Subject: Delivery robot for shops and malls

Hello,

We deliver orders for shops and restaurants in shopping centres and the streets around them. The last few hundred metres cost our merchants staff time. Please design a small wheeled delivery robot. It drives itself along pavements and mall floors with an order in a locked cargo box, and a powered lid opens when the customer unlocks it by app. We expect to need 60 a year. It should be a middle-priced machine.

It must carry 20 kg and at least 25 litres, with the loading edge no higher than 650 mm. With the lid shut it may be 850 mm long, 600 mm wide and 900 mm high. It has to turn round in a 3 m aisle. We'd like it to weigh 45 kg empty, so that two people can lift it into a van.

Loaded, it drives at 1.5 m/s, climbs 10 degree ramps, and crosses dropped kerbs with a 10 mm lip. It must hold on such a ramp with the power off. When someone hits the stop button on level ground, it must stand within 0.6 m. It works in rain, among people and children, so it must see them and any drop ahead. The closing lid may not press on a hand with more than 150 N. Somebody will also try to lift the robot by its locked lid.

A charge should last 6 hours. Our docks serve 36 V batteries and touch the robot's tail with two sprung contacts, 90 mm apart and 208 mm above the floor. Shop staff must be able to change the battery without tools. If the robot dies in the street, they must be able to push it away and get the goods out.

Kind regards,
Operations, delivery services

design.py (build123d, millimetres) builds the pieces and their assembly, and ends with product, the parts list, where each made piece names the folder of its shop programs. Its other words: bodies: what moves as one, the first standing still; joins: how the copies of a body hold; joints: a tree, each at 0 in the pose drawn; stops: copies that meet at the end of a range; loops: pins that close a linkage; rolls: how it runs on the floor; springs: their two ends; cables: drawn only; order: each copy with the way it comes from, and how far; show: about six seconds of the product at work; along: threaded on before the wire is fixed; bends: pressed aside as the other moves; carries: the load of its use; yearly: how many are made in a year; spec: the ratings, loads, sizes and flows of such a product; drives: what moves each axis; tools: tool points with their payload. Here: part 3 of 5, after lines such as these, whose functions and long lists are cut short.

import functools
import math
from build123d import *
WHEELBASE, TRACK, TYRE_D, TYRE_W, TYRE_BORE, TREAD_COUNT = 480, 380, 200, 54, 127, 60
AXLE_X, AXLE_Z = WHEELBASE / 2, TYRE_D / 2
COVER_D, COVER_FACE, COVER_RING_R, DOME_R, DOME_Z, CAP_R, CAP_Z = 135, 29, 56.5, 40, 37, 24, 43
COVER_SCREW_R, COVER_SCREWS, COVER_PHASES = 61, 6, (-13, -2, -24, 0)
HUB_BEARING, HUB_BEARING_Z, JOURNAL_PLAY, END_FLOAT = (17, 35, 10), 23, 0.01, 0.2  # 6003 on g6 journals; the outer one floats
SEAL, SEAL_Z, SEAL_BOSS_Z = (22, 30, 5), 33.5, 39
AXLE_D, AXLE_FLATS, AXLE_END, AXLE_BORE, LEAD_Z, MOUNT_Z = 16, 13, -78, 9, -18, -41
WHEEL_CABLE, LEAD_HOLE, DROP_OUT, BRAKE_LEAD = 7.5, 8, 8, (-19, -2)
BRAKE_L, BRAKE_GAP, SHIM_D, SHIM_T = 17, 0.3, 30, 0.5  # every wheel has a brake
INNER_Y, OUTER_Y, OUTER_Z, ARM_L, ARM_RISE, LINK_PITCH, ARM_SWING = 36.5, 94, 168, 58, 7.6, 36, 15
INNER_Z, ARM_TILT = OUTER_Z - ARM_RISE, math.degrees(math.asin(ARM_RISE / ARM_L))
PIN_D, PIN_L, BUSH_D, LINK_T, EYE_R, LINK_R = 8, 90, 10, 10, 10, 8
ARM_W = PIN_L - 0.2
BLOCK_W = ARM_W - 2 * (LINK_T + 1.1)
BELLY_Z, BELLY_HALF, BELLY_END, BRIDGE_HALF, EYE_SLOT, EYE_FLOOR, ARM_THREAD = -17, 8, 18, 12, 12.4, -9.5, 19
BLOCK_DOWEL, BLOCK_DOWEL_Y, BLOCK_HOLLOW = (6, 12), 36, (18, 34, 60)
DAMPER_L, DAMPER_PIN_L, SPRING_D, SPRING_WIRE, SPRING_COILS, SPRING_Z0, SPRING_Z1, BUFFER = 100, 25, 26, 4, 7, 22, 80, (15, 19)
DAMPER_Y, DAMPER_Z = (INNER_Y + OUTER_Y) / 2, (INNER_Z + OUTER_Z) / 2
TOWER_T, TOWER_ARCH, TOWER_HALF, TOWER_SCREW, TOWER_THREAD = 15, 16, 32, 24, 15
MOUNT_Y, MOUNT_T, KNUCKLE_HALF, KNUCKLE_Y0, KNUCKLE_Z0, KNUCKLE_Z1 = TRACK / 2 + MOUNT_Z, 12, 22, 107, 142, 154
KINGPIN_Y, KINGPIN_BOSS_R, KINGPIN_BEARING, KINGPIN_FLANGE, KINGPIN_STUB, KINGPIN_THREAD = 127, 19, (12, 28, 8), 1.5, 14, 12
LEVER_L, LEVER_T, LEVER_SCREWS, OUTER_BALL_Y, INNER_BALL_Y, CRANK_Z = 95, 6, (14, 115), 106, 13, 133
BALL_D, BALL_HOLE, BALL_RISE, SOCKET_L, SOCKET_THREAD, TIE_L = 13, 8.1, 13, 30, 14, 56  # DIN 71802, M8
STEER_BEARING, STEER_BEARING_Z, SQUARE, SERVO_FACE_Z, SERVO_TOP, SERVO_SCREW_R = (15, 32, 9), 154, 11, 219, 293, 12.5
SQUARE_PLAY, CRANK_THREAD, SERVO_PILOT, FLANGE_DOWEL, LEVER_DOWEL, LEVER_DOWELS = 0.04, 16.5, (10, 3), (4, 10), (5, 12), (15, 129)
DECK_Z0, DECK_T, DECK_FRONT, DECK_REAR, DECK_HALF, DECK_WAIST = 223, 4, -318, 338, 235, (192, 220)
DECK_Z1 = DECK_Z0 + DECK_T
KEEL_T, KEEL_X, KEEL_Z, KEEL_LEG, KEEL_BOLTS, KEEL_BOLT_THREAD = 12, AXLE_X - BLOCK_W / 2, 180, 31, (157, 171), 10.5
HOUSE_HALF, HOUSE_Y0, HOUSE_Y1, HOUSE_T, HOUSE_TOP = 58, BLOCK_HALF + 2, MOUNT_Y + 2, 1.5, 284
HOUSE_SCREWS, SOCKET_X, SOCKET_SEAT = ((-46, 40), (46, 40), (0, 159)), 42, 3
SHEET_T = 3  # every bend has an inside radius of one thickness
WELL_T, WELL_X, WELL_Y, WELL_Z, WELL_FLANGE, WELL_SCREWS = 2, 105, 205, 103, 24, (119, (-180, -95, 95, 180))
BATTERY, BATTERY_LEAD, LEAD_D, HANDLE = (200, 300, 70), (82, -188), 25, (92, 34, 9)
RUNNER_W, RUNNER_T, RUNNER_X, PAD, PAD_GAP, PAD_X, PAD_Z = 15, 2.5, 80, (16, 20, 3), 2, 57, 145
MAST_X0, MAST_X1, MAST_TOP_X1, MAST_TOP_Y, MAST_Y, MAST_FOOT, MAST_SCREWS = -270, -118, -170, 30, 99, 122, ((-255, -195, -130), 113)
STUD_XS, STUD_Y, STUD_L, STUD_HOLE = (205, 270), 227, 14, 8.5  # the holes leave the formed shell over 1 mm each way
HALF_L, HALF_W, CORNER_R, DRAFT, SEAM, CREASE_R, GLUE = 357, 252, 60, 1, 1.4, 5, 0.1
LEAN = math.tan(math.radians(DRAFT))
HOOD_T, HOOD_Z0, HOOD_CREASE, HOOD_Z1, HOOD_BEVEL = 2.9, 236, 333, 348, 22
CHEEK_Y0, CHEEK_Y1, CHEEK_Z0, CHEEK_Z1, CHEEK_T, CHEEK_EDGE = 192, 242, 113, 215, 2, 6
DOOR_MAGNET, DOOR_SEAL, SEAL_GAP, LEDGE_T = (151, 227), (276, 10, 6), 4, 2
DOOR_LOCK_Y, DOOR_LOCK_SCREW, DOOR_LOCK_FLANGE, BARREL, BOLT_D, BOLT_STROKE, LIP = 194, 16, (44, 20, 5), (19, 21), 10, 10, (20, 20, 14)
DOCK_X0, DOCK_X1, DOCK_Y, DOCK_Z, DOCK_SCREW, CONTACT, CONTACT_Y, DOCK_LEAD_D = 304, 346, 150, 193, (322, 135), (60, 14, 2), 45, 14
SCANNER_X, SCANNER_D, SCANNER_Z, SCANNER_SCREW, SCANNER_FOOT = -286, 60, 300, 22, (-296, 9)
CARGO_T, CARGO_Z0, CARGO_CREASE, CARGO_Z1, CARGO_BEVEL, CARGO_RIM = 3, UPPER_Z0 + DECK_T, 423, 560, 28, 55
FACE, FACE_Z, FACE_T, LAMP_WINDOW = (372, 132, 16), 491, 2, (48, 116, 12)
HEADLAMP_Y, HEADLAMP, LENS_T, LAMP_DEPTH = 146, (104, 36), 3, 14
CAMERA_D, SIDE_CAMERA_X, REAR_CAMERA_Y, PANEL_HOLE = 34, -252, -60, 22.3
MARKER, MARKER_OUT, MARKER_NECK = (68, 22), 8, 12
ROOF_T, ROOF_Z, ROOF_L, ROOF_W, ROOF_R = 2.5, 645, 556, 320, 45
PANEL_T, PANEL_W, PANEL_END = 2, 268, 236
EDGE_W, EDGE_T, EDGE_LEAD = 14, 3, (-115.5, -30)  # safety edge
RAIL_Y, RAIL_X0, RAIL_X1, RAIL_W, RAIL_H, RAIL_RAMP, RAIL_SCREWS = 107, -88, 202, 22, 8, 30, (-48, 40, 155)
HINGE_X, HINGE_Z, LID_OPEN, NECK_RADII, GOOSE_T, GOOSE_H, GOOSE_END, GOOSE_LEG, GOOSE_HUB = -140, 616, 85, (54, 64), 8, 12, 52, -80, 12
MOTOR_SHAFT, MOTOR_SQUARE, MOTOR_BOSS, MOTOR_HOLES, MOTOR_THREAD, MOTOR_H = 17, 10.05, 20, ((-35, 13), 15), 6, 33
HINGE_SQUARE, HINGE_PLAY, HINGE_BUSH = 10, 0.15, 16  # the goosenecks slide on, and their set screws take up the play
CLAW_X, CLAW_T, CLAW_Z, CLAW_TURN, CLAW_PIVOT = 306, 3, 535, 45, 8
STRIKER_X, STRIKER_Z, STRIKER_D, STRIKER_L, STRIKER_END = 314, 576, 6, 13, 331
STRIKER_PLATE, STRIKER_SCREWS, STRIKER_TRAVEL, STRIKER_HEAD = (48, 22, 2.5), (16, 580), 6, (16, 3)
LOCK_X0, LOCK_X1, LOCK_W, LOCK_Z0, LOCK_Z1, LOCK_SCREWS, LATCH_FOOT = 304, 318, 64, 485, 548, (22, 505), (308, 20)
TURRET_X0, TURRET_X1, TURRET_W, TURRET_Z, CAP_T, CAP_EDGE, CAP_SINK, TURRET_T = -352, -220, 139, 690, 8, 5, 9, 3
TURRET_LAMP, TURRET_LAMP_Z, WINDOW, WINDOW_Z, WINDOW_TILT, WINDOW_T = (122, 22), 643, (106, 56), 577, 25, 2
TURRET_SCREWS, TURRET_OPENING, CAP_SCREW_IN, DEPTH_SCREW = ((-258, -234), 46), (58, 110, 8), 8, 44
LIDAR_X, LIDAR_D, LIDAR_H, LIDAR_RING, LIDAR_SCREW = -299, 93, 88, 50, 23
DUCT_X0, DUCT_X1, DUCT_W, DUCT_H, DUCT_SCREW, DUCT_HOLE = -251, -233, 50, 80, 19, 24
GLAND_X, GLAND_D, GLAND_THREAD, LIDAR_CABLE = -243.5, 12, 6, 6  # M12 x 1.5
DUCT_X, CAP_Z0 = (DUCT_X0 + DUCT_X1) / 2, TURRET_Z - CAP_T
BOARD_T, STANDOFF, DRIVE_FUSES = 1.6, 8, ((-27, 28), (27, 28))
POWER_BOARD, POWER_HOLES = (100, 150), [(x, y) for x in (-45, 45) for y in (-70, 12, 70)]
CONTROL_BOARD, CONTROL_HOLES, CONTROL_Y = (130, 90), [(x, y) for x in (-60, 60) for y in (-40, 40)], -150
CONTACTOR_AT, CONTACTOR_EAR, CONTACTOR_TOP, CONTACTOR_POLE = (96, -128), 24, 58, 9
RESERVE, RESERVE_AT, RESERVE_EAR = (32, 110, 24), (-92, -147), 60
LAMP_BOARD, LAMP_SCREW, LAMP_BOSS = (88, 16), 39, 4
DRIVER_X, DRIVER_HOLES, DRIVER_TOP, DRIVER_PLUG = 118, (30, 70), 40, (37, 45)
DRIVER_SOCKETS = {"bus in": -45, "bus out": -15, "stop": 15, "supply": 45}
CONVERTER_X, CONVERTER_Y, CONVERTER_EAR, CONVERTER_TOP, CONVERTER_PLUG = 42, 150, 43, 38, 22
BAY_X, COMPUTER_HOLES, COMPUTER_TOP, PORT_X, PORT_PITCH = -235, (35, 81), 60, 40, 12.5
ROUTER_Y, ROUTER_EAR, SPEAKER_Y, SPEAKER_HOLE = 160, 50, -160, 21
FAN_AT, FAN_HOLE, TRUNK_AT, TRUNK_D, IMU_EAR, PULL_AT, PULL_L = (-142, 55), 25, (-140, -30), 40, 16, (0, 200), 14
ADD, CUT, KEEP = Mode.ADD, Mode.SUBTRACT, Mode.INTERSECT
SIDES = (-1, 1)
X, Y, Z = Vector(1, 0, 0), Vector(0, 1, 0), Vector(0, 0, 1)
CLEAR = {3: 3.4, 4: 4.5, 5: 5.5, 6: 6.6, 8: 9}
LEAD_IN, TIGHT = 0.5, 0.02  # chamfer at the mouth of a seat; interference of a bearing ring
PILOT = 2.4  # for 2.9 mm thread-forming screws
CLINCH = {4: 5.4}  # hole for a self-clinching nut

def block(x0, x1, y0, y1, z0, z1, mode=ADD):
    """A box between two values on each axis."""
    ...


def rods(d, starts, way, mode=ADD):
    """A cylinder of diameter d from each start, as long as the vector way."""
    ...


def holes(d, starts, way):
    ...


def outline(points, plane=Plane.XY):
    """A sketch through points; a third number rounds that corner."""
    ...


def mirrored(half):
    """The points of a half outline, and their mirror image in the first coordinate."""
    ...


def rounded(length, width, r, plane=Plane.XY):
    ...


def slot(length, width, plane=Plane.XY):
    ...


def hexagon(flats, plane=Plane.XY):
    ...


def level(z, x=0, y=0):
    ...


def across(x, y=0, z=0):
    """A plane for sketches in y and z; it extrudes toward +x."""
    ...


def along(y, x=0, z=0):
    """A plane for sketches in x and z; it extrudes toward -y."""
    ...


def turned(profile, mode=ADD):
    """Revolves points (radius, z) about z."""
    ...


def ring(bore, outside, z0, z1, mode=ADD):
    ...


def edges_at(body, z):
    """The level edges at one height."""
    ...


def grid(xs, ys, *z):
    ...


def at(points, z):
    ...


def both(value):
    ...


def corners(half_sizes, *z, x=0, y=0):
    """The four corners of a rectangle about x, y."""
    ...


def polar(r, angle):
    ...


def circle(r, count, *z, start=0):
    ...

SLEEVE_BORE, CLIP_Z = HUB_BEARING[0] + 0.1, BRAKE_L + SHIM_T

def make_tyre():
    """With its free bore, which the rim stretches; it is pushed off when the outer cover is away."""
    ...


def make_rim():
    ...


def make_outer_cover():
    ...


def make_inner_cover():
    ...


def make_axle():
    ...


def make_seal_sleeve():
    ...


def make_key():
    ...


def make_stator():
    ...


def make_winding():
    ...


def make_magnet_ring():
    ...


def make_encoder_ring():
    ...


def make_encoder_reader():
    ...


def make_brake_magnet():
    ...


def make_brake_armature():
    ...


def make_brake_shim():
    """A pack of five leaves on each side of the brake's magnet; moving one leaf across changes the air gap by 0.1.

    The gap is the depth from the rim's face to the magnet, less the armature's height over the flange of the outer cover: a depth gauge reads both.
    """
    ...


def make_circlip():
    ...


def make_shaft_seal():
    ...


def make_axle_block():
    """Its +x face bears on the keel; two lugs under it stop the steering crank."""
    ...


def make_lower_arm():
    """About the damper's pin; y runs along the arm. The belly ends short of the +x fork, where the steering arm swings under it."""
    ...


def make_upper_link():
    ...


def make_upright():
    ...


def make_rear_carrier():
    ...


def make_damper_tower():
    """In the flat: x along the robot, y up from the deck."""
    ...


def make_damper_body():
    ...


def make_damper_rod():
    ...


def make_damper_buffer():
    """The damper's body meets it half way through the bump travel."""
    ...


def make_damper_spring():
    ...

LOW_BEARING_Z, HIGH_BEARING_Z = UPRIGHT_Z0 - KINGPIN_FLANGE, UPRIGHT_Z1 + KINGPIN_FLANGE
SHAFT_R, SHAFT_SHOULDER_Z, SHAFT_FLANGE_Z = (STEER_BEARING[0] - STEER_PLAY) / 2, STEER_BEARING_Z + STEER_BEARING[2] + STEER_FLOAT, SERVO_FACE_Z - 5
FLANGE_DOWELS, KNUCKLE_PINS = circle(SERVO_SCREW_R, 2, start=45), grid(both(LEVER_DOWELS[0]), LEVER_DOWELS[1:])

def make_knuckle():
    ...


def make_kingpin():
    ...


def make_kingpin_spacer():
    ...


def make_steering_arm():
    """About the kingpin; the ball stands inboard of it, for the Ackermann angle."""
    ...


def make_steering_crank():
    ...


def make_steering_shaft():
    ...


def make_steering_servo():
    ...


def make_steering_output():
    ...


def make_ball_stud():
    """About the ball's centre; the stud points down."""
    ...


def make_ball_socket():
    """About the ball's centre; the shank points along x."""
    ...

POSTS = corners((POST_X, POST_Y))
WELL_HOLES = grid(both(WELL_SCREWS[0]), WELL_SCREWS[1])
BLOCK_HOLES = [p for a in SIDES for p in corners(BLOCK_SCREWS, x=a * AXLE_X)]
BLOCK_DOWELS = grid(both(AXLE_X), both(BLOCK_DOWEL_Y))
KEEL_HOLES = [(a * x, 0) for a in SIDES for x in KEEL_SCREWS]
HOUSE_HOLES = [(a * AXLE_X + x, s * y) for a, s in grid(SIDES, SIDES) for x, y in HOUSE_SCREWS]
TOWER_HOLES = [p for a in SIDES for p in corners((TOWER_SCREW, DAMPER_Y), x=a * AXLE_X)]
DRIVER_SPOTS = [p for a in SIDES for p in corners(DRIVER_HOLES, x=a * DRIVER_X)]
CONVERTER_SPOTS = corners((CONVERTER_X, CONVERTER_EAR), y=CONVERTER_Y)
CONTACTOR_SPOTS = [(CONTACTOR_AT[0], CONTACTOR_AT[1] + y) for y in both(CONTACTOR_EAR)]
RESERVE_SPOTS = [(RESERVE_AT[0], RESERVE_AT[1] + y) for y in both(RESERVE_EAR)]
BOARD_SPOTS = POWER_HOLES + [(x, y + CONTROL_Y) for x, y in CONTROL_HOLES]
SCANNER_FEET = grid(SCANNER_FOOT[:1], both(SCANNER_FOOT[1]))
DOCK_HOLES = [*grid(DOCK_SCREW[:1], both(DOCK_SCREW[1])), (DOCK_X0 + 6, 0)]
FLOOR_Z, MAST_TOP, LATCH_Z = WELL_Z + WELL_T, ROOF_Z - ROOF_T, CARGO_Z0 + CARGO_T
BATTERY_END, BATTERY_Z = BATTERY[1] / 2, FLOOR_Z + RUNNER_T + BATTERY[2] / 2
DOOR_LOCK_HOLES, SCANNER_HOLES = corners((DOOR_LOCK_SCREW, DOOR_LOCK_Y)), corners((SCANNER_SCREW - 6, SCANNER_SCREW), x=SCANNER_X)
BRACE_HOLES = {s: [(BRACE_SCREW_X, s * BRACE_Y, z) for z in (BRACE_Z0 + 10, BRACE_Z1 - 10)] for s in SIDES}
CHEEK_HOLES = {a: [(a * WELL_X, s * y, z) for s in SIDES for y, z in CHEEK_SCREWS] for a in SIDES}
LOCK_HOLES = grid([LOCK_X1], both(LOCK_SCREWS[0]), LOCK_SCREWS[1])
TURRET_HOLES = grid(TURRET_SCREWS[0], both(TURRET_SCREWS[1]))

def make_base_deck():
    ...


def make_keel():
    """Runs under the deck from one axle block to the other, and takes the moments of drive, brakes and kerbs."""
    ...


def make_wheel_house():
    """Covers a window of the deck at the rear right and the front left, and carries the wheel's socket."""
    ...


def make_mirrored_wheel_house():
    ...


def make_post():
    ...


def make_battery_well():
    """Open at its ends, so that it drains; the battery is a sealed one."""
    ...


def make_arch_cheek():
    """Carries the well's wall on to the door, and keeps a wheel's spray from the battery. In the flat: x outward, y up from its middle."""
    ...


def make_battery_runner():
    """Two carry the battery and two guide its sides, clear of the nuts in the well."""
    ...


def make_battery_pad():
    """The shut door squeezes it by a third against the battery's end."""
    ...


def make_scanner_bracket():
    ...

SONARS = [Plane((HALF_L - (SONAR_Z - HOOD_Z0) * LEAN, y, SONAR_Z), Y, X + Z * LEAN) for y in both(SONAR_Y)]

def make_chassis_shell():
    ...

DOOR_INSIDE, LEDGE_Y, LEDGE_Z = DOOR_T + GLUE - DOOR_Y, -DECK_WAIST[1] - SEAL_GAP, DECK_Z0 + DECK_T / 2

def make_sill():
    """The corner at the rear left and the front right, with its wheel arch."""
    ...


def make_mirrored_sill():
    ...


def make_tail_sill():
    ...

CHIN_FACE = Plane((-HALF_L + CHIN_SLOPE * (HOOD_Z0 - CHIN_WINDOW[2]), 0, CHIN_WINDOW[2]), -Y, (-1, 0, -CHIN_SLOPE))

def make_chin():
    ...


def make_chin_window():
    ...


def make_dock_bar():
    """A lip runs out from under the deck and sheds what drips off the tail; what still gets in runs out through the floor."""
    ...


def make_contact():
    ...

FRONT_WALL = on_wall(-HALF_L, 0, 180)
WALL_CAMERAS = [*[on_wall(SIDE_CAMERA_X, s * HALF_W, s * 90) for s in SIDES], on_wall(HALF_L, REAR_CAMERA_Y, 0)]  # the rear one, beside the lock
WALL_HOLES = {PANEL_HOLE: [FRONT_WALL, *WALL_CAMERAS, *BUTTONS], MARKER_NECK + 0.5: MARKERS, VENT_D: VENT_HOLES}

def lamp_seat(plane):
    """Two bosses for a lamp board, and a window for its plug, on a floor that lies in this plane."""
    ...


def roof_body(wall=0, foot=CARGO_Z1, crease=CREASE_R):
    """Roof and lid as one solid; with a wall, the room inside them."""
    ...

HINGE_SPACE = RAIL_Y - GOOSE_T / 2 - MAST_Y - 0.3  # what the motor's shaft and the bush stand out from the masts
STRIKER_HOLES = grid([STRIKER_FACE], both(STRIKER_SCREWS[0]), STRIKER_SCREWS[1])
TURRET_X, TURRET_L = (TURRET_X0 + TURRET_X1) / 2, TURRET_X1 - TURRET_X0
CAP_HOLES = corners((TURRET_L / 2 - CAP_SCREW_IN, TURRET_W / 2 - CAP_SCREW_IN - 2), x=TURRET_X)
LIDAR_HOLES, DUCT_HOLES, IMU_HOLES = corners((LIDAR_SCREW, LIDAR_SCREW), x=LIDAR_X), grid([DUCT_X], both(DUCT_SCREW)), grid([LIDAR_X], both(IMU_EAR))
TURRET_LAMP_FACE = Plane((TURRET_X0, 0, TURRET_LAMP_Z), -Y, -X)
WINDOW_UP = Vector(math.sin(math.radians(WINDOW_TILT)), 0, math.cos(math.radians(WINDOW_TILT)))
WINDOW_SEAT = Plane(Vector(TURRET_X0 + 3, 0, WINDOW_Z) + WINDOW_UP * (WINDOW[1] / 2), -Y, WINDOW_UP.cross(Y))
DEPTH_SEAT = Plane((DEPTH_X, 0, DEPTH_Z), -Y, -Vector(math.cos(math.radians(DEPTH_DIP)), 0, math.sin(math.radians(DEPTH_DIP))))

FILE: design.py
def make_turret_hood():
    half, (lamp_l, lamp_w), (window_w, window_h) = TURRET_W / 2, TURRET_LAMP, WINDOW
    head = Vector(TURRET_X0 + 3, 0, WINDOW_Z) + WINDOW_UP * (window_h + 0.5)
    with BuildPart() as hood:
        extrude(rounded(TURRET_L, TURRET_W, 4, level(CARGO_Z1, TURRET_X)), CAP_Z0 - CARGO_Z1)
        block(TURRET_X0 + TURRET_T, TURRET_X1 - TURRET_T, *both(half - TURRET_T), CARGO_Z1, CAP_Z0, CUT)
        extrude(outline([(TURRET_X0, CARGO_Z1), (TURRET_X0 + 9, CARGO_Z1), (head.X + 13, head.Z - 3), (head.X + 13, head.Z + 3), (TURRET_X0, head.Z + 3)], along(window_w / 2 + 3)), window_w + 6)
        extrude(outline([(TURRET_X0, WINDOW_Z), (TURRET_X0 + 3, WINDOW_Z), (head.X, head.Z), (head.X - 2, head.Z + 1), (TURRET_X0, head.Z + 1)], along(window_w / 2 + 0.3)), window_w + 0.6, mode=CUT)
        view = [*[DEPTH_SEAT.from_local_coords((0, y, 0)) for y in both(13)], *[WINDOW_SEAT.from_local_coords((0, y, 0.5)) for y in (21, -22)]]
        extrude(outline([(p.X, p.Z) for p in view], along(window_w / 2 - 4)), window_w - 8, mode=CUT)
        extrude(slot(lamp_l + 2, lamp_w + 1, TURRET_LAMP_FACE), -LAMP_DEPTH - 2.5)
        extrude(slot(lamp_l + 0.5, lamp_w + 0.5, TURRET_LAMP_FACE), -2, mode=CUT)
        extrude(slot(lamp_l - 5, lamp_w - 4, TURRET_LAMP_FACE), -LAMP_DEPTH, mode=CUT)
        lamp_seat(TURRET_LAMP_FACE.offset(-LAMP_DEPTH))
        for s in SIDES:  # feet and screw bosses
            block(TURRET_SCREWS[0][0] - 9, TURRET_X1 - 1, s * (TURRET_SCREWS[1] - 8), s * (half - 1), ROOF_Z, ROOF_Z + 4)
        for x, y in CAP_HOLES:
            block(x - 6, x + 6, y - math.copysign(6, y), math.copysign(half - 1, y), CAP_Z0 - 13, CAP_Z0)
        holes(CLEAR[4], at(TURRET_HOLES, ROOF_Z), 4 * Z)
        holes(5, at(CAP_HOLES, CAP_Z0), -11 * Z)
        add(roof_body(), mode=CUT)
        extrude(Pos(DEPTH_SEAT.y_dir * 4) * rounded(window_w - 2, 20, 2, DEPTH_SEAT), -10)  # the camera's seat reaches into the roof's opening
        extrude(rounded(78, 26, 3, DEPTH_SEAT), -25, mode=CUT)
        holes(PILOT, [DEPTH_SEAT.from_local_coords((x, 0, 0)) for x in both(DEPTH_SCREW)], DEPTH_SEAT.z_dir * -9)
    return hood.part


def make_turret_cap():
    with BuildPart() as cap:
        extrude(rounded(TURRET_L, TURRET_W, 4, level(CAP_Z0, TURRET_X)), CAP_T)
        extrude(outline(mirrored([(TURRET_W / 2, CAP_Z0), (TURRET_W / 2, TURRET_Z, CAP_EDGE)]), across(TURRET_X0)), TURRET_L, mode=KEEP)
        with Locations(*at(CAP_HOLES, TURRET_Z)):
            CounterSinkHole(CLEAR[4] / 2, CAP_SINK / 2, counter_sink_angle=90)
        for d, spots in ((CLEAR[4], LIDAR_HOLES), (CLEAR[3], DUCT_HOLES), (3, IMU_HOLES), (GLAND_D, [(GLAND_X, 0)])):
            holes(d, at(spots, CAP_Z0), CAP_T * Z)
    return cap.part


def make_lidar_duct():
    with BuildPart() as duct:
        extrude(rounded(DUCT_X1 - DUCT_X0, DUCT_W, 3, level(TURRET_Z, DUCT_X)), DUCT_H)
        fillet(edges_at(duct, TURRET_Z + DUCT_H), 2)
        block(DUCT_X0, DUCT_X1 - 2.5, *both(DUCT_SCREW - 5), TURRET_Z, TURRET_Z + DUCT_H - 4, CUT)
        holes(PILOT, at(DUCT_HOLES, TURRET_Z), 12 * Z)
    return duct.part


def make_turret_lens():
    with BuildPart() as lens:
        extrude(slot(*TURRET_LAMP), LENS_T)
    return lens.part

def make_turret_window():
    with BuildPart() as window:
        extrude(rounded(WINDOW[0], WINDOW[1] - 3, 2), WINDOW_T)
    return window.part


# ================================================================ Circuit boards
def bare_board(size, screws):
    with BuildPart() as board:
        extrude(rounded(*size, 2), BOARD_T)
        holes(3.2, at(screws, 0), BOARD_T * Z)
    return board.part


def make_power_board():
    with BuildPart() as board:
        add(bare_board(POWER_BOARD, POWER_HOLES))
        holes(2.4, at(DRIVE_FUSES, 0), BOARD_T * Z)  # for the pegs of the fuse holders
    return board.part


def make_control_board():
    return bare_board(CONTROL_BOARD, CONTROL_HOLES)


def make_lamp_board():
    return bare_board(LAMP_BOARD, grid(both(LAMP_SCREW), [0]))


# ================================================================ Bought units
def sockets(spots, z0, z1, size=(12, 10)):
    """Keyed sockets that open upward."""
    for x, y in spots:
        block(x - size[0] / 2, x + size[0] / 2, y - size[1] / 2, y + size[1] / 2, z0, z1)
        block(x - size[0] / 2 - 1.5, x, y - 1.5, y + 1.5, z0, z1)


def grooves(xs, y0, y1, z0, z1):
    """Gaps between cooling fins."""
    with Locations(*[(x, (y0 + y1) / 2, (z0 + z1) / 2) for x in xs]):
        Box(4, y1 - y0, z1 - z0, mode=CUT)


def make_battery():
    span, reach, bar = HANDLE
    with BuildPart() as battery:
        Box(*BATTERY)
        fillet(battery.edges(), 5)
        block(BATTERY_LEAD[0] - 10, BATTERY_LEAD[0] + 10, -BATTERY_END - 6, -BATTERY_END, -6, 6)  # socket for load, charge, switch and gauge
        with BuildSketch(level(5, 0, -BATTERY_END)):
            RectangleRounded(span, 2 * reach, bar + 5)
            RectangleRounded(span - 2 * bar, 2 * (reach - bar), 5, mode=CUT)
        extrude(amount=2 * bar)
    return battery.part


def make_contactor():
    with BuildPart() as contactor:
        extrude(rounded(20, 2 * CONTACTOR_EAR + 12, 5), 3)
        turned([(0, 0), (19, 0), (19, CONTACTOR_TOP - 10, 2), (0, CONTACTOR_TOP - 10)])
        rods(5, grid(both(CONTACTOR_POLE), [0], CONTACTOR_TOP), -10 * Z)
        block(-1, 1, -15, 15, CONTACTOR_TOP - 10, CONTACTOR_TOP)
        sockets([(-21, 0)], 20, 30, (8, 10))
        holes(CLEAR[4], grid([0], both(CONTACTOR_EAR), 0), 3 * Z)
    return contactor.part


def make_terminal_boot():
    """With its free bore, which stud and lead stretch."""
    with BuildPart() as boot:
        turned([(2.4, 0), (7, 0), (7, 10, 2), (4, 14), (4, 18), (2.4, 18)])
    return boot.part


def make_reserve_pack():
    with BuildPart() as pack:
        extrude(rounded(20, 2 * RESERVE_EAR + 12, 5), 3)
        extrude(rounded(*RESERVE[:2], 4), RESERVE[2])
        holes(CLEAR[4], grid([0], both(RESERVE_EAR), 0), 3 * Z)
    return pack.part


def make_door_lock():
    """Hangs under the well's floor, and is screwed from inside."""
    length, width, thick = DOOR_LOCK_FLANGE
    with BuildPart() as lock:
        extrude(rounded(length, width, 4), -thick)
        rods(BARREL[0], [(0, 0, 0)], -BARREL[1] * Z)
        holes(BOLT_D + 0.1, [(0, 0, 0)], -thick * Z)
        holes(BOLT_D + 3.1, [(0, 0, -3)], -BARREL[1] * Z)
        block(-2.6, 2.6, 0, BOLT_D / 2 + 2.5, -12.1, -8, CUT)  # seat of the catch
        holes(4, grid(both(DOOR_LOCK_SCREW), [0], 0), -thick * Z)
    return lock.part


def make_door_lock_bolt():
    """Pushed home, its sprung catch snaps into the barrel; the key draws the catch in, and the bolt drops flush with the floor."""
    r, top = BOLT_D / 2, WELL_T + BOLT_STROKE
    with BuildPart() as bolt:
        turned([(0, -BARREL[1]), (r + 1.5, -BARREL[1]), (r + 1.5, -3), (r, -3), (r, top - 1), (r - 1, top), (0, top)])
        extrude(outline([(r, -12), (r + 2.1, -12), (r + 2.1, -11), (r + 1, -8.5), (r, -8.5)], across(-1.5)), 3)
        block(-0.8, 0.8, -3.5, 3.5, -BARREL[1], -8, CUT)
    return bolt.part


def make_safety_edge():
    """Lies where the lid's tongue would close on a finger."""
    with BuildPart() as edge:
        extrude(outline([(0, 0), (EDGE_W, 0), (EDGE_W, EDGE_T, 2), (0, EDGE_T, 1)], along(PANEL_W / 2)), PANEL_W)
    return edge.part


def make_gland():
    r = GLAND_D / 2
    with BuildPart() as gland:
        turned([(0, -GLAND_THREAD), (r - 0.7, -GLAND_THREAD), (r, 0.7 - GLAND_THREAD), (r, 12), (6.7, 12), (6.7, 19, 2.5), (0, 19)])
        extrude(hexagon(14), 4.6)
        extrude(hexagon(14, level(5.6)), 6.6)
        holes(LIDAR_CABLE, [(0, 0, -GLAND_THREAD)], 30 * Z)
    return gland.part


def make_wheel_socket():
    """Opens downward, into the wheel house."""
    with BuildPart() as socket:
        turned([(0, -5), (7, -5), (7, -13), (9, -13), (9, -3), (13, -3), (13, 0), (11, 0), (11, 12), (0, 12)])
        block(6, 8, -1, 1, -13, -5)
    return socket.part


def make_driver():
    with BuildPart() as driver:
        extrude(rounded(97, 150, 4), 3)
        extrude(rounded(97, 128, 3), DRIVER_TOP - 7)
        grooves(range(-21, 22, 7), -64, 64, DRIVER_TOP - 15, DRIVER_TOP)
        sockets([*grid(DRIVER_PLUG[:1], both(DRIVER_PLUG[1])), *grid([-DRIVER_PLUG[0]], DRIVER_SOCKETS.values())], DRIVER_TOP - 7, DRIVER_TOP, (12, 22))
        holes(CLEAR[4], corners(DRIVER_HOLES, 0), 3 * Z)
    return driver.part


def make_converter():
    with BuildPart() as converter:
        extrude(rounded(24, 2 * CONVERTER_EAR + 12, 5), 3)
        extrude(rounded(74, 74, 4), CONVERTER_TOP - 6)
        grooves((-30, -22, -14, 14, 22, 30), -37, 37, CONVERTER_TOP - 14, CONVERTER_TOP)
        sockets(grid([0], both(CONVERTER_PLUG)), CONVERTER_TOP - 6, CONVERTER_TOP)
        holes(CLEAR[4], grid([0], both(CONVERTER_EAR), 0), 3 * Z)
    return converter.part


PORTS = [(PORT_X, (k - 5.5) * PORT_PITCH) for k in range(12)]


def make_computer():
    with BuildPart() as computer:
        extrude(rounded(100, 174, 4), 3)
        extrude(rounded(100, 150, 4), COMPUTER_TOP - 5)
        grooves(range(-42, 23, 8), -75, 75, COMPUTER_TOP - 17, COMPUTER_TOP)
        sockets(PORTS, COMPUTER_TOP - 5, COMPUTER_TOP)
        holes(CLEAR[4], corners(COMPUTER_HOLES, 0), 3 * Z)
    return computer.part


def make_router():
    with BuildPart() as router:
        extrude(rounded(2 * ROUTER_EAR + 12, 20, 4), 3)
        extrude(rounded(88, 56, 4), 24)
        sockets([(10, -15)], 24, 29)
        rods(8, grid(both(34), both(18), 24), 90 * Z)  # aerials for mobile radio, Wi-Fi and satellites
        holes(CLEAR[4], grid(both(ROUTER_EAR), [0], 0), 3 * Z)
    return router.part


def make_speaker():
    with BuildPart() as speaker:
        extrude(rounded(52, 52, 5), 3)
        turned([(0, 3), (24, 3), (16, 16), (19, 16), (19, 30), (0, 30)])
        turned([(0, 0), (22, 0), (8, 10), (0, 8)], CUT)
        holes(CLEAR[4], corners((SPEAKER_HOLE, SPEAKER_HOLE), 0), 3 * Z)
    return speaker.part


def make_fan():
    with BuildPart() as fan:
        extrude(rounded(60, 60, 4), 25)
        ring(26, 57, 0, 25, CUT)
        for turn in (0, 90):
            Box(58, 3, 2, rotation=(0, 0, turn), align=(Align.CENTER, Align.CENTER, Align.MIN))
        with PolarLocations(19, 7):
            with Locations(Pos(0, 0, 14) * Rot(40, 0, 0)):
                Box(15, 16, 1)
        holes(CLEAR[4], corners((FAN_HOLE, FAN_HOLE), 0), 25 * Z)
    return fan.part


def make_scanner():
    with BuildPart() as scanner:
        extrude(rounded(SCANNER_D, SCANNER_D, 8), 40)
        turned([(0, 40), (SCANNER_D / 2, 40), (SCANNER_D / 2, 52), (SCANNER_D / 2 - 2, 53), (SCANNER_D / 2 - 3, 74, 2), (0, 74)])
        block(SCANNER_D / 2, SCANNER_D / 2 + 6, -6, 6, 22, 32)
        holes(3, [(x - SCANNER_X, y, 0) for x, y in SCANNER_HOLES], 7 * Z)
    return scanner.part


def make_lidar_window():
    with BuildPart() as window:
        turned([(0, 0), (LIDAR_D / 2, 0), (LIDAR_D / 2, 7), (LIDAR_D / 2 - 1, 8), (LIDAR_D / 2 - 1, LIDAR_RING), (0, LIDAR_RING)])
        holes(4, corners((LIDAR_SCREW, LIDAR_SCREW), 0), 8 * Z)
    return window.part


def make_lidar_ring():
    with BuildPart() as band:
        rods(LIDAR_D, [(0, 0, LIDAR_RING)], 4 * Z)
    return band.part


def make_lidar_head():
    r, z = LIDAR_D / 2, LIDAR_RING + 4
    with BuildPart() as head:
        turned([(0, z), (r + 1.3, z), (r + 1.3, z + 4), (r, z + 5), (r, LIDAR_H - 2), (r - 2, LIDAR_H), (0, LIDAR_H)])
        with Locations((0, 0, LIDAR_H)):
            with PolarLocations(r - 3, 30):
                Box(18, 3.5, 20, mode=CUT)
        block(r - 2, DUCT_X1 - LIDAR_X - 4, -8, 8, z + 8, z + 20)
    return head.part


def make_depth_camera():
    with BuildPart() as camera:
        extrude(rounded(2 * DEPTH_SCREW + 8, 25, 4), 2)
        extrude(rounded(77, 25, 3), -22)
        rods(11, grid((-28, 0, 28), [0], 2), 1.5 * Z)
        holes(CLEAR[3], grid(both(DEPTH_SCREW), [0], 0), 2 * Z)
    return camera.part


def make_imu():
    with BuildPart() as imu:
        extrude(rounded(12, 2 * IMU_EAR + 8, 3), -2)
        extrude(rounded(24, 24, 2), -10)
        holes(CLEAR[3], grid([0], both(IMU_EAR), 0), -2 * Z)
    return imu.part


def make_cliff_sensor():
    with BuildPart() as sensor:
        extrude(rounded(112, 12, 2), -6)
    return sensor.part


def make_sonar():
    with BuildPart() as sonar:
        turned([(0, -20), (11, -20), (11, 0), (13, 0), (13, 1), (12, 2), (8, 2), (8, 1.5), (0, 1.5)])
    return sonar.part


def make_camera():
    with BuildPart() as camera:
        turned([(0, -26), (11, -26), (11, 0), (CAMERA_D / 2, 0), (CAMERA_D / 2, 1.5), (CAMERA_D / 2 - 1, 2.5), (13, 2.5), (12, 1), (8, 1), (6, 2.2), (0, 2.8)])
    return camera.part


def make_marker():
    with BuildPart() as marker:
        extrude(slot(*MARKER, Plane((0, 0, -3), Y, Z)), MARKER_OUT + 3)
        fillet(edges_at(marker, MARKER_OUT), 4)
        r = CORNER_R - (CARGO_Z1 - FACE_Z - MARKER[0] / 2) * LEAN
        holes(2 * r, [(0, -40, GLUE - r)], 80 * Y)
        rods(MARKER_NECK, [(0, 0, 1)], -15 * Z)
    return marker.part


def make_stop_button():
    with BuildPart() as button:
        turned([(0, -47), (10.5, -47), (10.5, -14), (11, -14), (11, 0), (14.75, 0), (14.75, 11), (8, 11), (8, 20), (20, 20), (20, 36, 6), (0, 39)])
    return button.part


def make_push_button():
    with BuildPart() as button:
        turned([(0, -34), (9, -34), (9, -20), (11, -20), (11, 0), (12.5, 0), (12.5, 1), (11, 2), (8.5, 2), (8.5, 1.5), (0, 1.5)])
    return button.part


def make_lid_motor():
    with BuildPart() as motor:
        extrude(rounded(58, 40, 3, level(0, -11)), -MOTOR_H)
        rods(MOTOR_BOSS, [(0, 0, 0)], Z)
        rods(31.5, [(-40, 0, -MOTOR_H / 2)], -62 * X)
        holes(MOTOR_SHAFT + 0.1, [(0, 0, 1)], -40 * Z)
        holes(4, grid(MOTOR_HOLES[0], both(MOTOR_HOLES[1]), 0), -MOTOR_THREAD * Z)
    return motor.part


def make_lid_motor_shaft():
    top = SHEET_T + HINGE_SPACE
    with BuildPart() as shaft:
        rods(MOTOR_SHAFT, [(0, 0, top)], -(top + MOTOR_H + 1) * Z)
        block(*both(MOTOR_SQUARE / 2), *both(MOTOR_SQUARE / 2), -2 * MOTOR_H, top, CUT)
    return shaft.part


def make_hinge_bush():
    """Turns with the shaft, in the right mast; z = 0 on the mast's outer face."""
    r, grip = HINGE_BUSH / 2 - 0.05, (HINGE_SQUARE - TIGHT) / 2
    with BuildPart() as bush:
        turned([(0, -6), (r - 0.4, -6), (r, -5.5), (r, 0), (r + 3, 0), (r + 3, HINGE_SPACE), (0, HINGE_SPACE)])
        block(*both(grip), *both(grip), -6, HINGE_SPACE, CUT)
    return bush.part


def make_cargo_lock():
    with BuildPart() as lock:
        extrude(rounded(LOCK_W, LOCK_Z1 - LOCK_Z0, 4, across(LOCK_X0, 0, (LOCK_Z0 + LOCK_Z1) / 2)), LOCK_X1 - LOCK_X0)
        block(CLAW_X - 0.1, CLAW_X + CLAW_T + 0.1, *both(LOCK_W), CLAW_Z - 17, LOCK_Z1, CUT)
        rods(CLAW_PIVOT, [(LOCK_X0, 0, CLAW_Z)], (LOCK_X1 - LOCK_X0) * X)
        block(LOCK_X0 + 2, LOCK_X1 - 2, -20, -8, LOCK_Z0 - 6, LOCK_Z0)  # socket
        rods(7, [(CLAW_X + 4, 15, LOCK_Z0)], -8 * Z)  # ferrule of the release cord
        holes(CLEAR[4], LOCK_HOLES, (LOCK_X0 - LOCK_X1) * X)
    return lock.part


def make_release_pull():
    """Hangs under the deck behind the right door."""
    with BuildPart() as pull:
        turned([(0, -20), (9, -20, 2), (9, -15, 2), (3, -13), (3, -3), (7, -3), (7, 0), (4, 0), (4, PULL_L), (0, PULL_L)])
    return pull.part


def make_claw():
    """In the flat, about its pivot; the ramp under its tip draws the lid down on the gasket."""
    reach = STRIKER_Z - CLAW_Z + STRIKER_D / 2
    with BuildPart() as claw:
        extrude(outline([(-12, -12, 10), (13, -12, 10), (13, reach + 9, 6), (-17, reach + 9, 3), (-17, reach + 4, 1), (-2, reach, 8), (6, reach, 1), (6, 24, 10),
                         (-12, 10, 8)]), CLAW_T)
        holes(CLAW_PIVOT + 0.06, [(0, 0, 0)], CLAW_T * Z)
    return claw.part


def make_striker_pin():
    """A pin on a plate; the slots set its height, and its head keeps it from being drawn back out of the claw."""
    width, height, thick = STRIKER_PLATE
    with BuildPart() as striker:
        extrude(rounded(width, height, 3, across(STRIKER_X, 0, STRIKER_SCREWS[1])), thick)
        rods(STRIKER_D, [(STRIKER_X, 0, STRIKER_Z)], -STRIKER_L * X)
        rods(STRIKER_HEAD[0], [(STRIKER_X - STRIKER_L, 0, STRIKER_Z)], STRIKER_HEAD[1] * X)
        for hole in STRIKER_HOLES:
            extrude(slot(5 + STRIKER_TRAVEL, 5, Plane(hole, Z, -X)), thick, mode=CUT)
    return striker.part


# ================================================================ Standard parts
def screw(head, d, length, socket):
    """head: the profile above the bearing face."""
    top = head[-1][1]
    with BuildPart() as part:
        turned([(0, -length), (0.39 * d, -length), (d / 2, 0.12 * d - length), *head, (0, top)])
        extrude(hexagon(socket, level(top)), -0.35 * d, mode=CUT)
    return part.part


def make_cap_screw(d, length):  # ISO 4762
    r, socket = {3: (2.75, 2.5), 4: (3.5, 3), 5: (4.25, 4), 6: (5, 5), 8: (6.5, 6)}[d]
    return screw([(d / 2, 0), (r, 0), (r, 0.9 * d), (0.9 * r, d)], d, length, socket)


def make_button_screw(d, length):  # ISO 7380
    r, socket = {3: (2.85, 2), 4: (3.8, 2.5), 5: (4.75, 3), 6: (5.25, 4), 8: (7, 5)}[d]
    return screw([(d / 2, 0), (r, 0), (r, 0.08 * d), (0.82 * r, 0.3 * d), (0.45 * r, 0.55 * d)], d, length, socket)


def make_countersunk_screw(d, length):  # ISO 10642
    return screw([(d / 2, -0.62 * d), (1.12 * d, 0)], d, length, 2.5)


def make_tapping_screw(d, length):  # ISO 7049
    with BuildPart() as part:
        turned([(0, -length), (0.1 * d, -length), (d / 2, 0.8 * d - length), (d / 2, 0), (0.95 * d, 0), (0.95 * d, 0.48 * d), (0.62 * d, 0.83 * d), (0, 0.83 * d)])
    return part.part


def make_set_screw(d, length):  # ISO 4026
    return screw([(d / 2, 0)], d, length, d / 2)


def make_shoulder_screw(length):  # ISO 7379; z = 0 at the end of the shoulder
    with BuildPart() as part:
        turned([(0, -11), (2.4, -11), (3, -10.4), (3, 0), (PIN_D / 2, 0), (PIN_D / 2, length), (6.5, length), (6.5, length + 5), (6, length + 5.5), (0, length + 5.5)])
        extrude(hexagon(4, level(length + 5.5)), -3.3, mode=CUT)
    return part.part


def make_nut(d, flats, height, collar=0):
    corner, edge = flats / math.sqrt(3), min(0.07 * flats, height / 4)
    with BuildPart() as nut:
        extrude(hexagon(flats), height)
        turned([(0, 0), (flats / 2 - 0.1, 0), (corner + 0.1, edge), (corner + 0.1, height - edge), (flats / 2 - 0.1, height), (0, height)], KEEP)
        if collar:
            turned([(0, height), (0.47 * flats, height), (0.4 * flats, height + collar), (0, height + collar)])
        holes(d, [(0, 0, 0)], (height + collar) * Z)
    return nut.part


def make_ring(bore, outside, height):
    """A washer, spacer or sleeve that stands on z = 0."""
    with BuildPart() as part:
        ring(bore, outside, 0, height)
    return part.part


def make_race(bore, outside, width):
    """One ring of a ball bearing."""
    with BuildPart() as race:
        ring(bore, outside, 0, width)
        chamfer(race.edges().filter_by(GeomType.CIRCLE), 0.3)
    return race.part


def make_clinch_nut(d):
    shank, body = CLINCH[d] / 2, 7.9 / 2
    with BuildPart() as nut:
        turned([(d / 2, -0.9), (shank, -0.9), (shank, 0), (body, 0), (body, 2), (d / 2, 2)])
    return nut.part


def make_insert(length):
    with BuildPart() as insert:
        ring(4, 5, -length, 0)
    return insert.part


def make_pin(d, z0, z1):
    """A dowel, magnet or threaded rod."""
    with BuildPart() as pin:
        rods(d, [(0, 0, z0)], (z1 - z0) * Z)
    return pin.part


def make_flanged_outer_ring():
    _, outside, width = KINGPIN_BEARING
    with BuildPart() as race:
        turned([(8.8, 0.4), (12, 0.4), (12, 0), (15.25, 0), (15.25, KINGPIN_FLANGE), (outside / 2, KINGPIN_FLANGE), (outside / 2, width), (8.8, width)])
    return race.part


def make_bush(length):
    """z = 0 under the flange."""
    with BuildPart() as bush:
        turned([(PIN_D / 2 + 0.025, 1), (7.5, 1), (7.5, 0), (BUSH_D / 2, 0), (BUSH_D / 2, 1.8 - length), (BUSH_D / 2 - 0.4, 1 - length), (PIN_D / 2 + 0.025, 1 - length)])
    return bush.part


def make_stud():
    """A bond-in stud: the knurled end above z = 0, the thread below."""
    with BuildPart() as stud:
        turned([(0, -STUD_L), (2.4, -STUD_L), (3, 0.6 - STUD_L), (3, 0), (4, 0), (4, 10), (0, 10)])
    return stud.part


def make_standoff():
    with BuildPart() as standoff:
        extrude(hexagon(5.5), STANDOFF)
        rods(3, [(0, 0, 0)], -6 * Z)
        holes(3, [(0, 0, STANDOFF)], -6 * Z)
    return standoff.part


def make_grommet(hole):
    with BuildPart() as grommet:
        r = hole / 2
        turned([(r - 3.5, -2), (r + 0.5, -2), (r + 1.5, 0), (r, 0), (r, DECK_T), (r + 3, DECK_T), (r + 3, DECK_T + 2), (r - 3.5, DECK_T + 2)])
    return grommet.part


# ================================================================ Where the pieces lie
def facing(points, way):
    """A place at each point, with its z along way."""
    return [Plane(point, z_dir=way).location for point in points]


def up(points, z):
    return facing(at(points, z), Z)


def down(points, z):
    return facing(at(points, z), -Z)


def each(places, offsets):
    return [place * offset for place in places for offset in offsets]


def deep(planes, depth):
    return [plane.offset(-depth).location for plane in planes]


FLIP, HALF_TURN, HERE = Rot(180, 0, 0), Rot(0, 0, 180), Location()
CORNERS = grid(SIDES, SIDES)  # (toward the rear, toward the right)
CORNER_NAMES = ["front left", "front right", "rear left", "rear right"]
AXLES = [Pos(a * AXLE_X, 0) for a in SIDES]
HUBS = [Pos(a * AXLE_X, s * TRACK / 2, AXLE_Z) * Rot(-90 * s, 0, 0) for a, s in CORNERS]
OUTER_SIDES = [hub * Rot(0, 0, phase) for hub, phase in zip(HUBS, COVER_PHASES)]
INNER_SIDES = each(OUTER_SIDES, [FLIP])
HUB_SIDES = [side for pair in zip(OUTER_SIDES, INNER_SIDES) for side in pair]
HUB_BEARINGS = each(HUB_SIDES, [Pos(0, 0, HUB_BEARING_Z)])
CARRIERS = each(AXLES, [HALF_TURN, HERE])
ARMS = [Pos(a * AXLE_X, s * DAMPER_Y, DAMPER_Z) * Rot(s * ARM_TILT, 0, 0) * Rot(0, 0, 90 + 90 * a) for a, s in CORNERS]
LINKS = [Plane((a * AXLE_X + x, s * DAMPER_Y, DAMPER_Z + LINK_PITCH), (0, *polar(1, s * ARM_TILT)), X).location
         for a, s in CORNERS for x in (-ARM_W / 2, ARM_W / 2 - LINK_T)]
DAMPERS = [Pos(a * AXLE_X, s * DAMPER_Y, DAMPER_Z) for a, s in CORNERS]
PIVOTS = [[Vector(a * AXLE_X, s * y, z + rise) for rise in (0, LINK_PITCH) for y, z in ((INNER_Y, INNER_Z), (OUTER_Y, OUTER_Z))] for a, s in CORNERS]
PIVOT_PINS = [Plane(pivot, z_dir=a * X).location * Pos(0, 0, ARM_W / 2 - PIN_L) for (a, _), pivots in zip(CORNERS, PIVOTS) for pivot in pivots]
PIVOT_BUSHES = [Plane(pivot, z_dir=way * X).offset(BLOCK_W / 2).location for pivots in PIVOTS for pivot in pivots for way in SIDES]
DAMPER_PINS = [place * Rot(0, 90, 0) * Pos(0, 0, -EYE_SLOT / 2) for arm, damper in zip(ARMS, DAMPERS) for place in (arm, damper * Pos(0, 0, DAMPER_L))]
KINGPINS = [Pos(-AXLE_X, s * KINGPIN_Y) for s in SIDES]
KINGPIN_BEARINGS = each(KINGPINS, [Pos(0, 0, LOW_BEARING_Z), Pos(0, 0, HIGH_BEARING_Z) * FLIP])
LEVER_Z = KNUCKLE_Z0 - LEVER_T
LEVERS = [KINGPINS[0] * Pos(0, 0, KNUCKLE_Z0) * FLIP, KINGPINS[1] * Pos(0, 0, LEVER_Z)]
BALLS = [[Vector(LEVER_L - AXLE_X, s * y, z + BALL_RISE) for y, z in ((INNER_BALL_Y, CRANK_Z + LEVER_T), (OUTER_BALL_Y, KNUCKLE_Z0))] for s in SIDES]
TIE_ENDS = [Plane(ball, other - ball, X.cross(other - ball) * math.copysign(1, (other - ball).Y)).location for pair in BALLS for ball, other in (pair, pair[::-1])]
TIE_RODS = [Plane((inner + outer) / 2, z_dir=outer - inner).offset(TIE_L / 2).location for inner, outer in BALLS]
DRIVERS = [Pos(a * DRIVER_X, 0, DECK_Z1) * Rot(0, 0, 90 - 90 * a) for a in SIDES]
BOARD_Z = DECK_Z1 + STANDOFF
RUNNERS = [*[Pos(x, 0, FLOOR_Z) * Rot(0, 0, 90) for x in both(RUNNER_X)], *each([HERE, HALF_TURN], [across(WELL_T - WELL_X, 0, BATTERY_Z).location])]
PADS = each([HERE, HALF_TURN], [Plane((x, -BATTERY_END - PAD_GAP, PAD_Z), X, Y).location for x in both(PAD_X)])
CHEEKS = [Plane((a * WELL_X, 0, (CHEEK_Z0 + CHEEK_Z1) / 2), s * Y, a * X).location for a, s in CORNERS]
CHEEK_SPOTS = [Plane(hole, z_dir=a * X) for a in SIDES for hole in CHEEK_HOLES[a]]
HOUSES = [Pos(a * AXLE_X, 0) * Rot(0, 0, 90 - 90 * s) for a, s in CORNERS]
WHEEL_SOCKETS = [(a * (AXLE_X + SOCKET_X), s * KINGPIN_Y) for a, s in CORNERS]
MAGNETS_AT = each([HERE, HALF_TURN], facing([(x, DOOR_INSIDE, DOOR_MAGNET[1]) for x in both(DOOR_MAGNET[0])], Y))
POLES = [(CONTACTOR_AT[0] + x, CONTACTOR_AT[1]) for x in both(CONTACTOR_POLE)]
DOCK_MIDDLE = (DOCK_Z + DECK_Z0) / 2
HEADLAMPS = [FRONT_WALL.location * Pos(x, 0, GLUE) * Rot(0, 0, 90) for x in both(HEADLAMP_Y)]
LAMP_BOARDS = each([*HEADLAMPS, TURRET_LAMP_FACE.location], [Pos(0, 0, LAMP_BOSS - LAMP_DEPTH)])
CAMERAS = [FRONT_WALL.offset(GLUE + FACE_T).location, *deep(WALL_CAMERAS, 0)]
PANEL_NUTS = each(deep(WALL_HOLES[PANEL_HOLE], CARGO_T) + deep(SONARS, HOOD_T), [FLIP]) + up(WHEEL_SOCKETS, HOUSE_TOP + SOCKET_SEAT)
LID_MOTOR = Plane((HINGE_X, SHEET_T - MAST_Y, HINGE_Z), Z, -Y).location
HINGE = Plane((HINGE_X, 0, HINGE_Z), Z, Y).location
GOOSENECKS = [along(y + GOOSE_T / 2, HINGE_X, HINGE_Z).location for y in both(RAIL_Y)]
BRACE_SPOTS = [Plane(hole, z_dir=s * Y) for s in SIDES for hole in BRACE_HOLES[s]]
RAIL_Z = ROOF_Z + PANEL_T
LIDAR = Pos(LIDAR_X, 0, TURRET_Z)
ARM_SPOTS = [(-AXLE_X + x, s * y) for s in SIDES for x, y in ((0, KINGPIN_Y), *grid(both(LEVER_SCREWS[0]), LEVER_SCREWS[1:]))]

if __name__ == "__main__":
    def placed(places, piece):
        return [place * piece for place in places]

    assembly = Compound(children=[
        make_base_deck(),  # Base deck-1
        *placed(HUBS, make_axle()),  # Axle
        *placed(HUBS, make_key()),  # Key
        *placed(HUBS, make_stator()),  # Stator
        *placed(HUBS, make_winding()),  # Winding
        *placed(HUBS, make_encoder_reader()),  # Encoder reader
        *placed(HUBS, make_encoder_ring()),  # Encoder ring
        *placed(HUBS, make_brake_magnet()),  # Brake magnet
        *placed(HUBS, make_brake_armature()),  # Brake armature
        *placed(each(HUBS, [Pos(0, 0, -SHIM_T), Pos(0, 0, BRAKE_L)]), make_brake_shim()),  # Brake shim
        *placed(each(HUBS, [Pos(0, 0, CLIP_Z)]), make_circlip()),  # Brake circlip
        *placed(HUBS, make_magnet_ring()),  # Magnet ring
        *placed(OUTER_SIDES, make_rim()),  # Rim
        *placed(HUBS, make_tyre()),  # Tyre
        *placed(OUTER_SIDES, make_outer_cover()),  # Outer cover
        *placed(INNER_SIDES, make_inner_cover()),  # Inner cover
        *placed(each(HUB_SIDES, up(circle(COVER_SCREW_R, COVER_SCREWS), COVER_FACE)), make_button_screw(4, 12)),  # Cover screw
        *placed(HUB_BEARINGS, make_race(HUB_BEARING[0], 22.8, HUB_BEARING[2])),  # Hub bearing inner ring
        *placed(HUB_BEARINGS, make_race(23.2, *HUB_BEARING[1:])),  # Hub bearing outer ring
        *placed(each(INNER_SIDES, [Pos(0, 0, SEAL_Z)]), make_shaft_seal()),  # Shaft seal
        *placed(HUBS, make_seal_sleeve()),  # Seal sleeve

        *placed(each(HUBS, [Pos(0, 0, AXLE_END)]), make_ring(WHEEL_CABLE + 0.1, AXLE_BORE - 0.05, 10)),  # Axle grommet
        *placed(each(HUBS, [Pos(0, 0, MOUNT_Z - MOUNT_T) * FLIP]), make_ring(17, 30, 3)),  # Axle washer
        *placed(each(HUBS, [Pos(0, 0, MOUNT_Z - MOUNT_T - 3) * FLIP]), make_nut(16, 24, 14.8, 4.8)),  # Axle nut
        *placed([AXLES[0], AXLES[1] * HALF_TURN], make_axle_block()),  # Axle block
        *placed(down(BLOCK_DOWELS, DECK_Z1), make_pin(BLOCK_DOWEL[0], 0, BLOCK_DOWEL[1])),  # Block dowel
        *placed(up(BLOCK_HOLES[4:], DECK_Z1), make_cap_screw(6, 16)),  # Block screw
        make_keel(),  # Keel-1
        *placed(up(KEEL_HOLES, DECK_Z1), make_cap_screw(6, 16)),  # Keel screw
        *placed([Plane((a * (KEEL_X - KEEL_LEG), 0, z), z_dir=-a * X).location for a in SIDES for z in KEEL_BOLTS], make_cap_screw(6, 40)),  # Keel bolt
        *placed([along(s * DAMPER_Y + TOWER_T / 2, a * AXLE_X, DECK_Z1).location for a, s in CORNERS], make_damper_tower()),  # Damper tower
        *placed(down(TOWER_HOLES, DECK_Z0), make_button_screw(6, 16)),  # Tower screw
        *placed(ARMS, make_lower_arm()),  # Lower arm
        *placed(LINKS, make_upper_link()),  # Upper link
        *placed(CARRIERS[:2], make_upright()),  # Upright
        *placed(CARRIERS[2:], make_rear_carrier()),  # Rear carrier
        *placed(PIVOT_BUSHES, make_bush(10)),  # Pivot bush
        *placed(PIVOT_PINS, make_shoulder_screw(PIN_L)),  # Pivot pin
        *placed(each(PIVOT_PINS, [FLIP]), make_ring(6.4, 12, 1.6)),  # Pivot washer
        *placed(each(PIVOT_PINS, [Pos(0, 0, -1.6) * FLIP]), make_nut(6, 10, 5.2, 1.8)),  # Pivot nut
        *placed(DAMPERS, make_damper_body()),  # Damper body
        *placed(DAMPERS, make_damper_rod()),  # Damper rod
        *placed(DAMPERS, make_damper_spring()),  # Damper spring
        *placed(DAMPERS, make_damper_buffer()),  # Damper buffer
        *placed(DAMPER_PINS, make_shoulder_screw(DAMPER_PIN_L)),  # Damper pin
        *placed(CARRIERS[:2], make_knuckle()),  # Knuckle
        *placed(KINGPINS, make_kingpin()),  # Kingpin
        *placed(KINGPIN_BEARINGS, make_race(KINGPIN_BEARING[0], 17.1, KINGPIN_BEARING[2])),  # Kingpin bearing inner ring
        *placed(KINGPIN_BEARINGS, make_flanged_outer_ring()),  # Kingpin bearing outer ring
        *placed(each(KINGPINS, [Pos(0, 0, LOW_BEARING_Z + KINGPIN_BEARING[2])]), make_kingpin_spacer()),  # Kingpin spacer
        *placed(each(KINGPINS, [Pos(0, 0, HIGH_BEARING_Z)]), make_ring(10.5, 20, 2)),  # Kingpin washer
        *placed(each(KINGPINS, [Pos(0, 0, HIGH_BEARING_Z + 2)]), make_nut(10, 16, 8.4, 3)),  # Kingpin nut
        *placed(LEVERS, make_steering_arm()),  # Steering arm
        *placed(down(ARM_SPOTS, LEVER_Z), make_cap_screw(6, 16)),  # Steering arm screw
        *placed(each(CARRIERS[:2], up(KNUCKLE_PINS, LEVER_Z)), make_pin(LEVER_DOWEL[0], 0, LEVER_DOWEL[1])),  # Steering arm dowel
        *placed([Pos(ball) for pair in BALLS for ball in pair], make_ball_stud()),  # Ball stud
        *placed(TIE_ENDS, make_ball_socket()),  # Ball socket
        *placed([Pos(ball - (BALL_RISE + LEVER_T) * Z) * FLIP for pair in BALLS for ball in pair], make_nut(8, 13, 6.8, 2.4)),  # Ball nut
        *placed(TIE_RODS, make_pin(8, -TIE_L, 0)),  # Tie rod
        *placed(each(TIE_ENDS, facing([(SOCKET_L, 0, 0)], X)), make_nut(8, 13, 4)),  # Tie rod nut
        Pos(-AXLE_X, 0, CRANK_Z) * make_steering_crank(),  # Steering crank-1
        Pos(-AXLE_X, 0, CRANK_Z - 1.6) * make_ring(6.4, 18, 1.6),  # Crank washer-1
        Pos(-AXLE_X, 0, CRANK_Z - 1.6) * FLIP * make_cap_screw(6, 16),  # Crank screw-1
        AXLES[0] * make_steering_shaft(),  # Steering shaft-1
        Pos(-AXLE_X, 0, STEER_BEARING_Z) * make_race(STEER_BEARING[0], 20.4, STEER_BEARING[2]),  # Steering bearing inner ring-1
        Pos(-AXLE_X, 0, STEER_BEARING_Z) * make_race(20.9, *STEER_BEARING[1:]),  # Steering bearing outer ring-1
        *placed(each(AXLES[:1], down(circle(SERVO_SCREW_R, 4), SHAFT_FLANGE_Z)), make_cap_screw(4, 12)),  # Flange screw
        *placed(each(AXLES[:1], up(FLANGE_DOWELS, SHAFT_FLANGE_Z)), make_pin(FLANGE_DOWEL[0], 0, FLANGE_DOWEL[1])),  # Flange dowel
        AXLES[0] * make_steering_servo(),  # Steering servo-1
        AXLES[0] * make_steering_output(),  # Steering output-1
        *placed(up(BLOCK_HOLES[:4], DECK_Z1 + 6), make_cap_screw(6, 20)),  # Servo screw
        *placed(HOUSES[::3], make_wheel_house()),  # Wheel house
        *placed(HOUSES[1:3], make_mirrored_wheel_house()),  # Mirrored wheel house
        *placed(up(HOUSE_HOLES, DECK_Z1 + 3), make_button_screw(4, 8)),  # Wheel house screw
        *placed(up(WHEEL_SOCKETS, HOUSE_TOP), make_wheel_socket()),  # Wheel socket
        Pos(*PULL_AT, DECK_Z0) * make_release_pull(),  # Release pull-1
        Pos(*PULL_AT, DECK_Z1) * make_nut(8, 13, 4),  # Release pull nut-1
        make_battery_well(),  # Battery well-1
        *placed(down(WELL_HOLES, DECK_Z0 - WELL_T), make_button_screw(4, 8)),  # Well screw
        *placed(CHEEKS, make_arch_cheek()),  # Arch cheek
        *placed(each(deep(CHEEK_SPOTS, WELL_T), [FLIP]), make_clinch_nut(4)),  # Cheek nut
        *placed(deep(CHEEK_SPOTS, -CHEEK_T), make_button_screw(4, 6)),  # Cheek screw
        Pos(0, 0, BATTERY_Z) * make_battery(),  # Battery-1
        *placed(RUNNERS, make_battery_runner()),  # Battery runner
        *placed(PADS, make_battery_pad()),  # Battery pad
        *placed(up(POSTS, DECK_Z1), make_post()),  # Post
        *placed(down(POSTS, DECK_Z0) + up(POSTS, CARGO_Z0), make_button_screw(8, 20)),  # Post screw
        *placed(DRIVERS, make_driver()),  # Motor driver
        Pos(-CONVERTER_X, CONVERTER_Y, DECK_Z1) * make_converter(),  # Computer converter-1
        Pos(CONVERTER_X, CONVERTER_Y, DECK_Z1) * make_converter(),  # Body converter-1
        Pos(*CONTACTOR_AT, DECK_Z1) * make_contactor(),  # Contactor-1
        *placed(up(POLES, DECK_Z1 + CONTACTOR_TOP - 10), make_terminal_boot()),  # Terminal boot
        Pos(*RESERVE_AT, DECK_Z1) * make_reserve_pack(),  # Reserve pack-1
        *placed(up(DRIVER_SPOTS + CONVERTER_SPOTS + CONTACTOR_SPOTS + RESERVE_SPOTS, DECK_Z1 + 3), make_button_screw(4, 8)),  # Driver screw
        *placed(up(BOARD_SPOTS, DECK_Z1), make_standoff()),  # Standoff
        Pos(0, 0, BOARD_Z) * make_power_board(),  # Power board-1
        Pos(0, CONTROL_Y, BOARD_Z) * make_control_board(),  # Control board-1
        *placed(up(BOARD_SPOTS, BOARD_Z + BOARD_T), make_button_screw(3, 6)),  # Board screw
        make_scanner_bracket(),  # Scanner bracket-1
        Pos(SCANNER_X, 0, SCANNER_Z) * make_scanner(),  # Slot lidar-1
        *placed(down(SCANNER_HOLES, SCANNER_Z - SHEET_T), make_button_screw(3, 8)),  # Slot lidar screw
        *placed(up(SCANNER_FEET, DECK_Z1 + SHEET_T), make_clinch_nut(4)),  # Bracket nut
        *placed(down(SCANNER_FEET, DECK_Z0), make_button_screw(4, 10)),  # Bracket screw
        make_dock_bar(),  # Dock bar-1
        *placed([across(DOCK_X1 + 0.5 - CONTACT[2], y, DOCK_MIDDLE).location for y in both(CONTACT_Y)], make_contact()),  # Contact
        *placed(up(DOCK_HOLES, DECK_Z0), make_insert(8)),  # Dock insert
        *placed(up(DOCK_HOLES, DECK_Z1), make_button_screw(4, 10)),  # Dock screw
        make_chassis_shell(),  # Chassis shell-1
        *placed([HERE, HALF_TURN], make_sill()),  # Sill
        *placed([HERE, HALF_TURN], make_mirrored_sill()),  # Mirrored sill
        make_tail_sill(),  # Tail sill-1
        make_chin(),  # Chin-1
        CHIN_FACE.offset(-WINDOW_T).location * make_chin_window(),  # Chin window-1
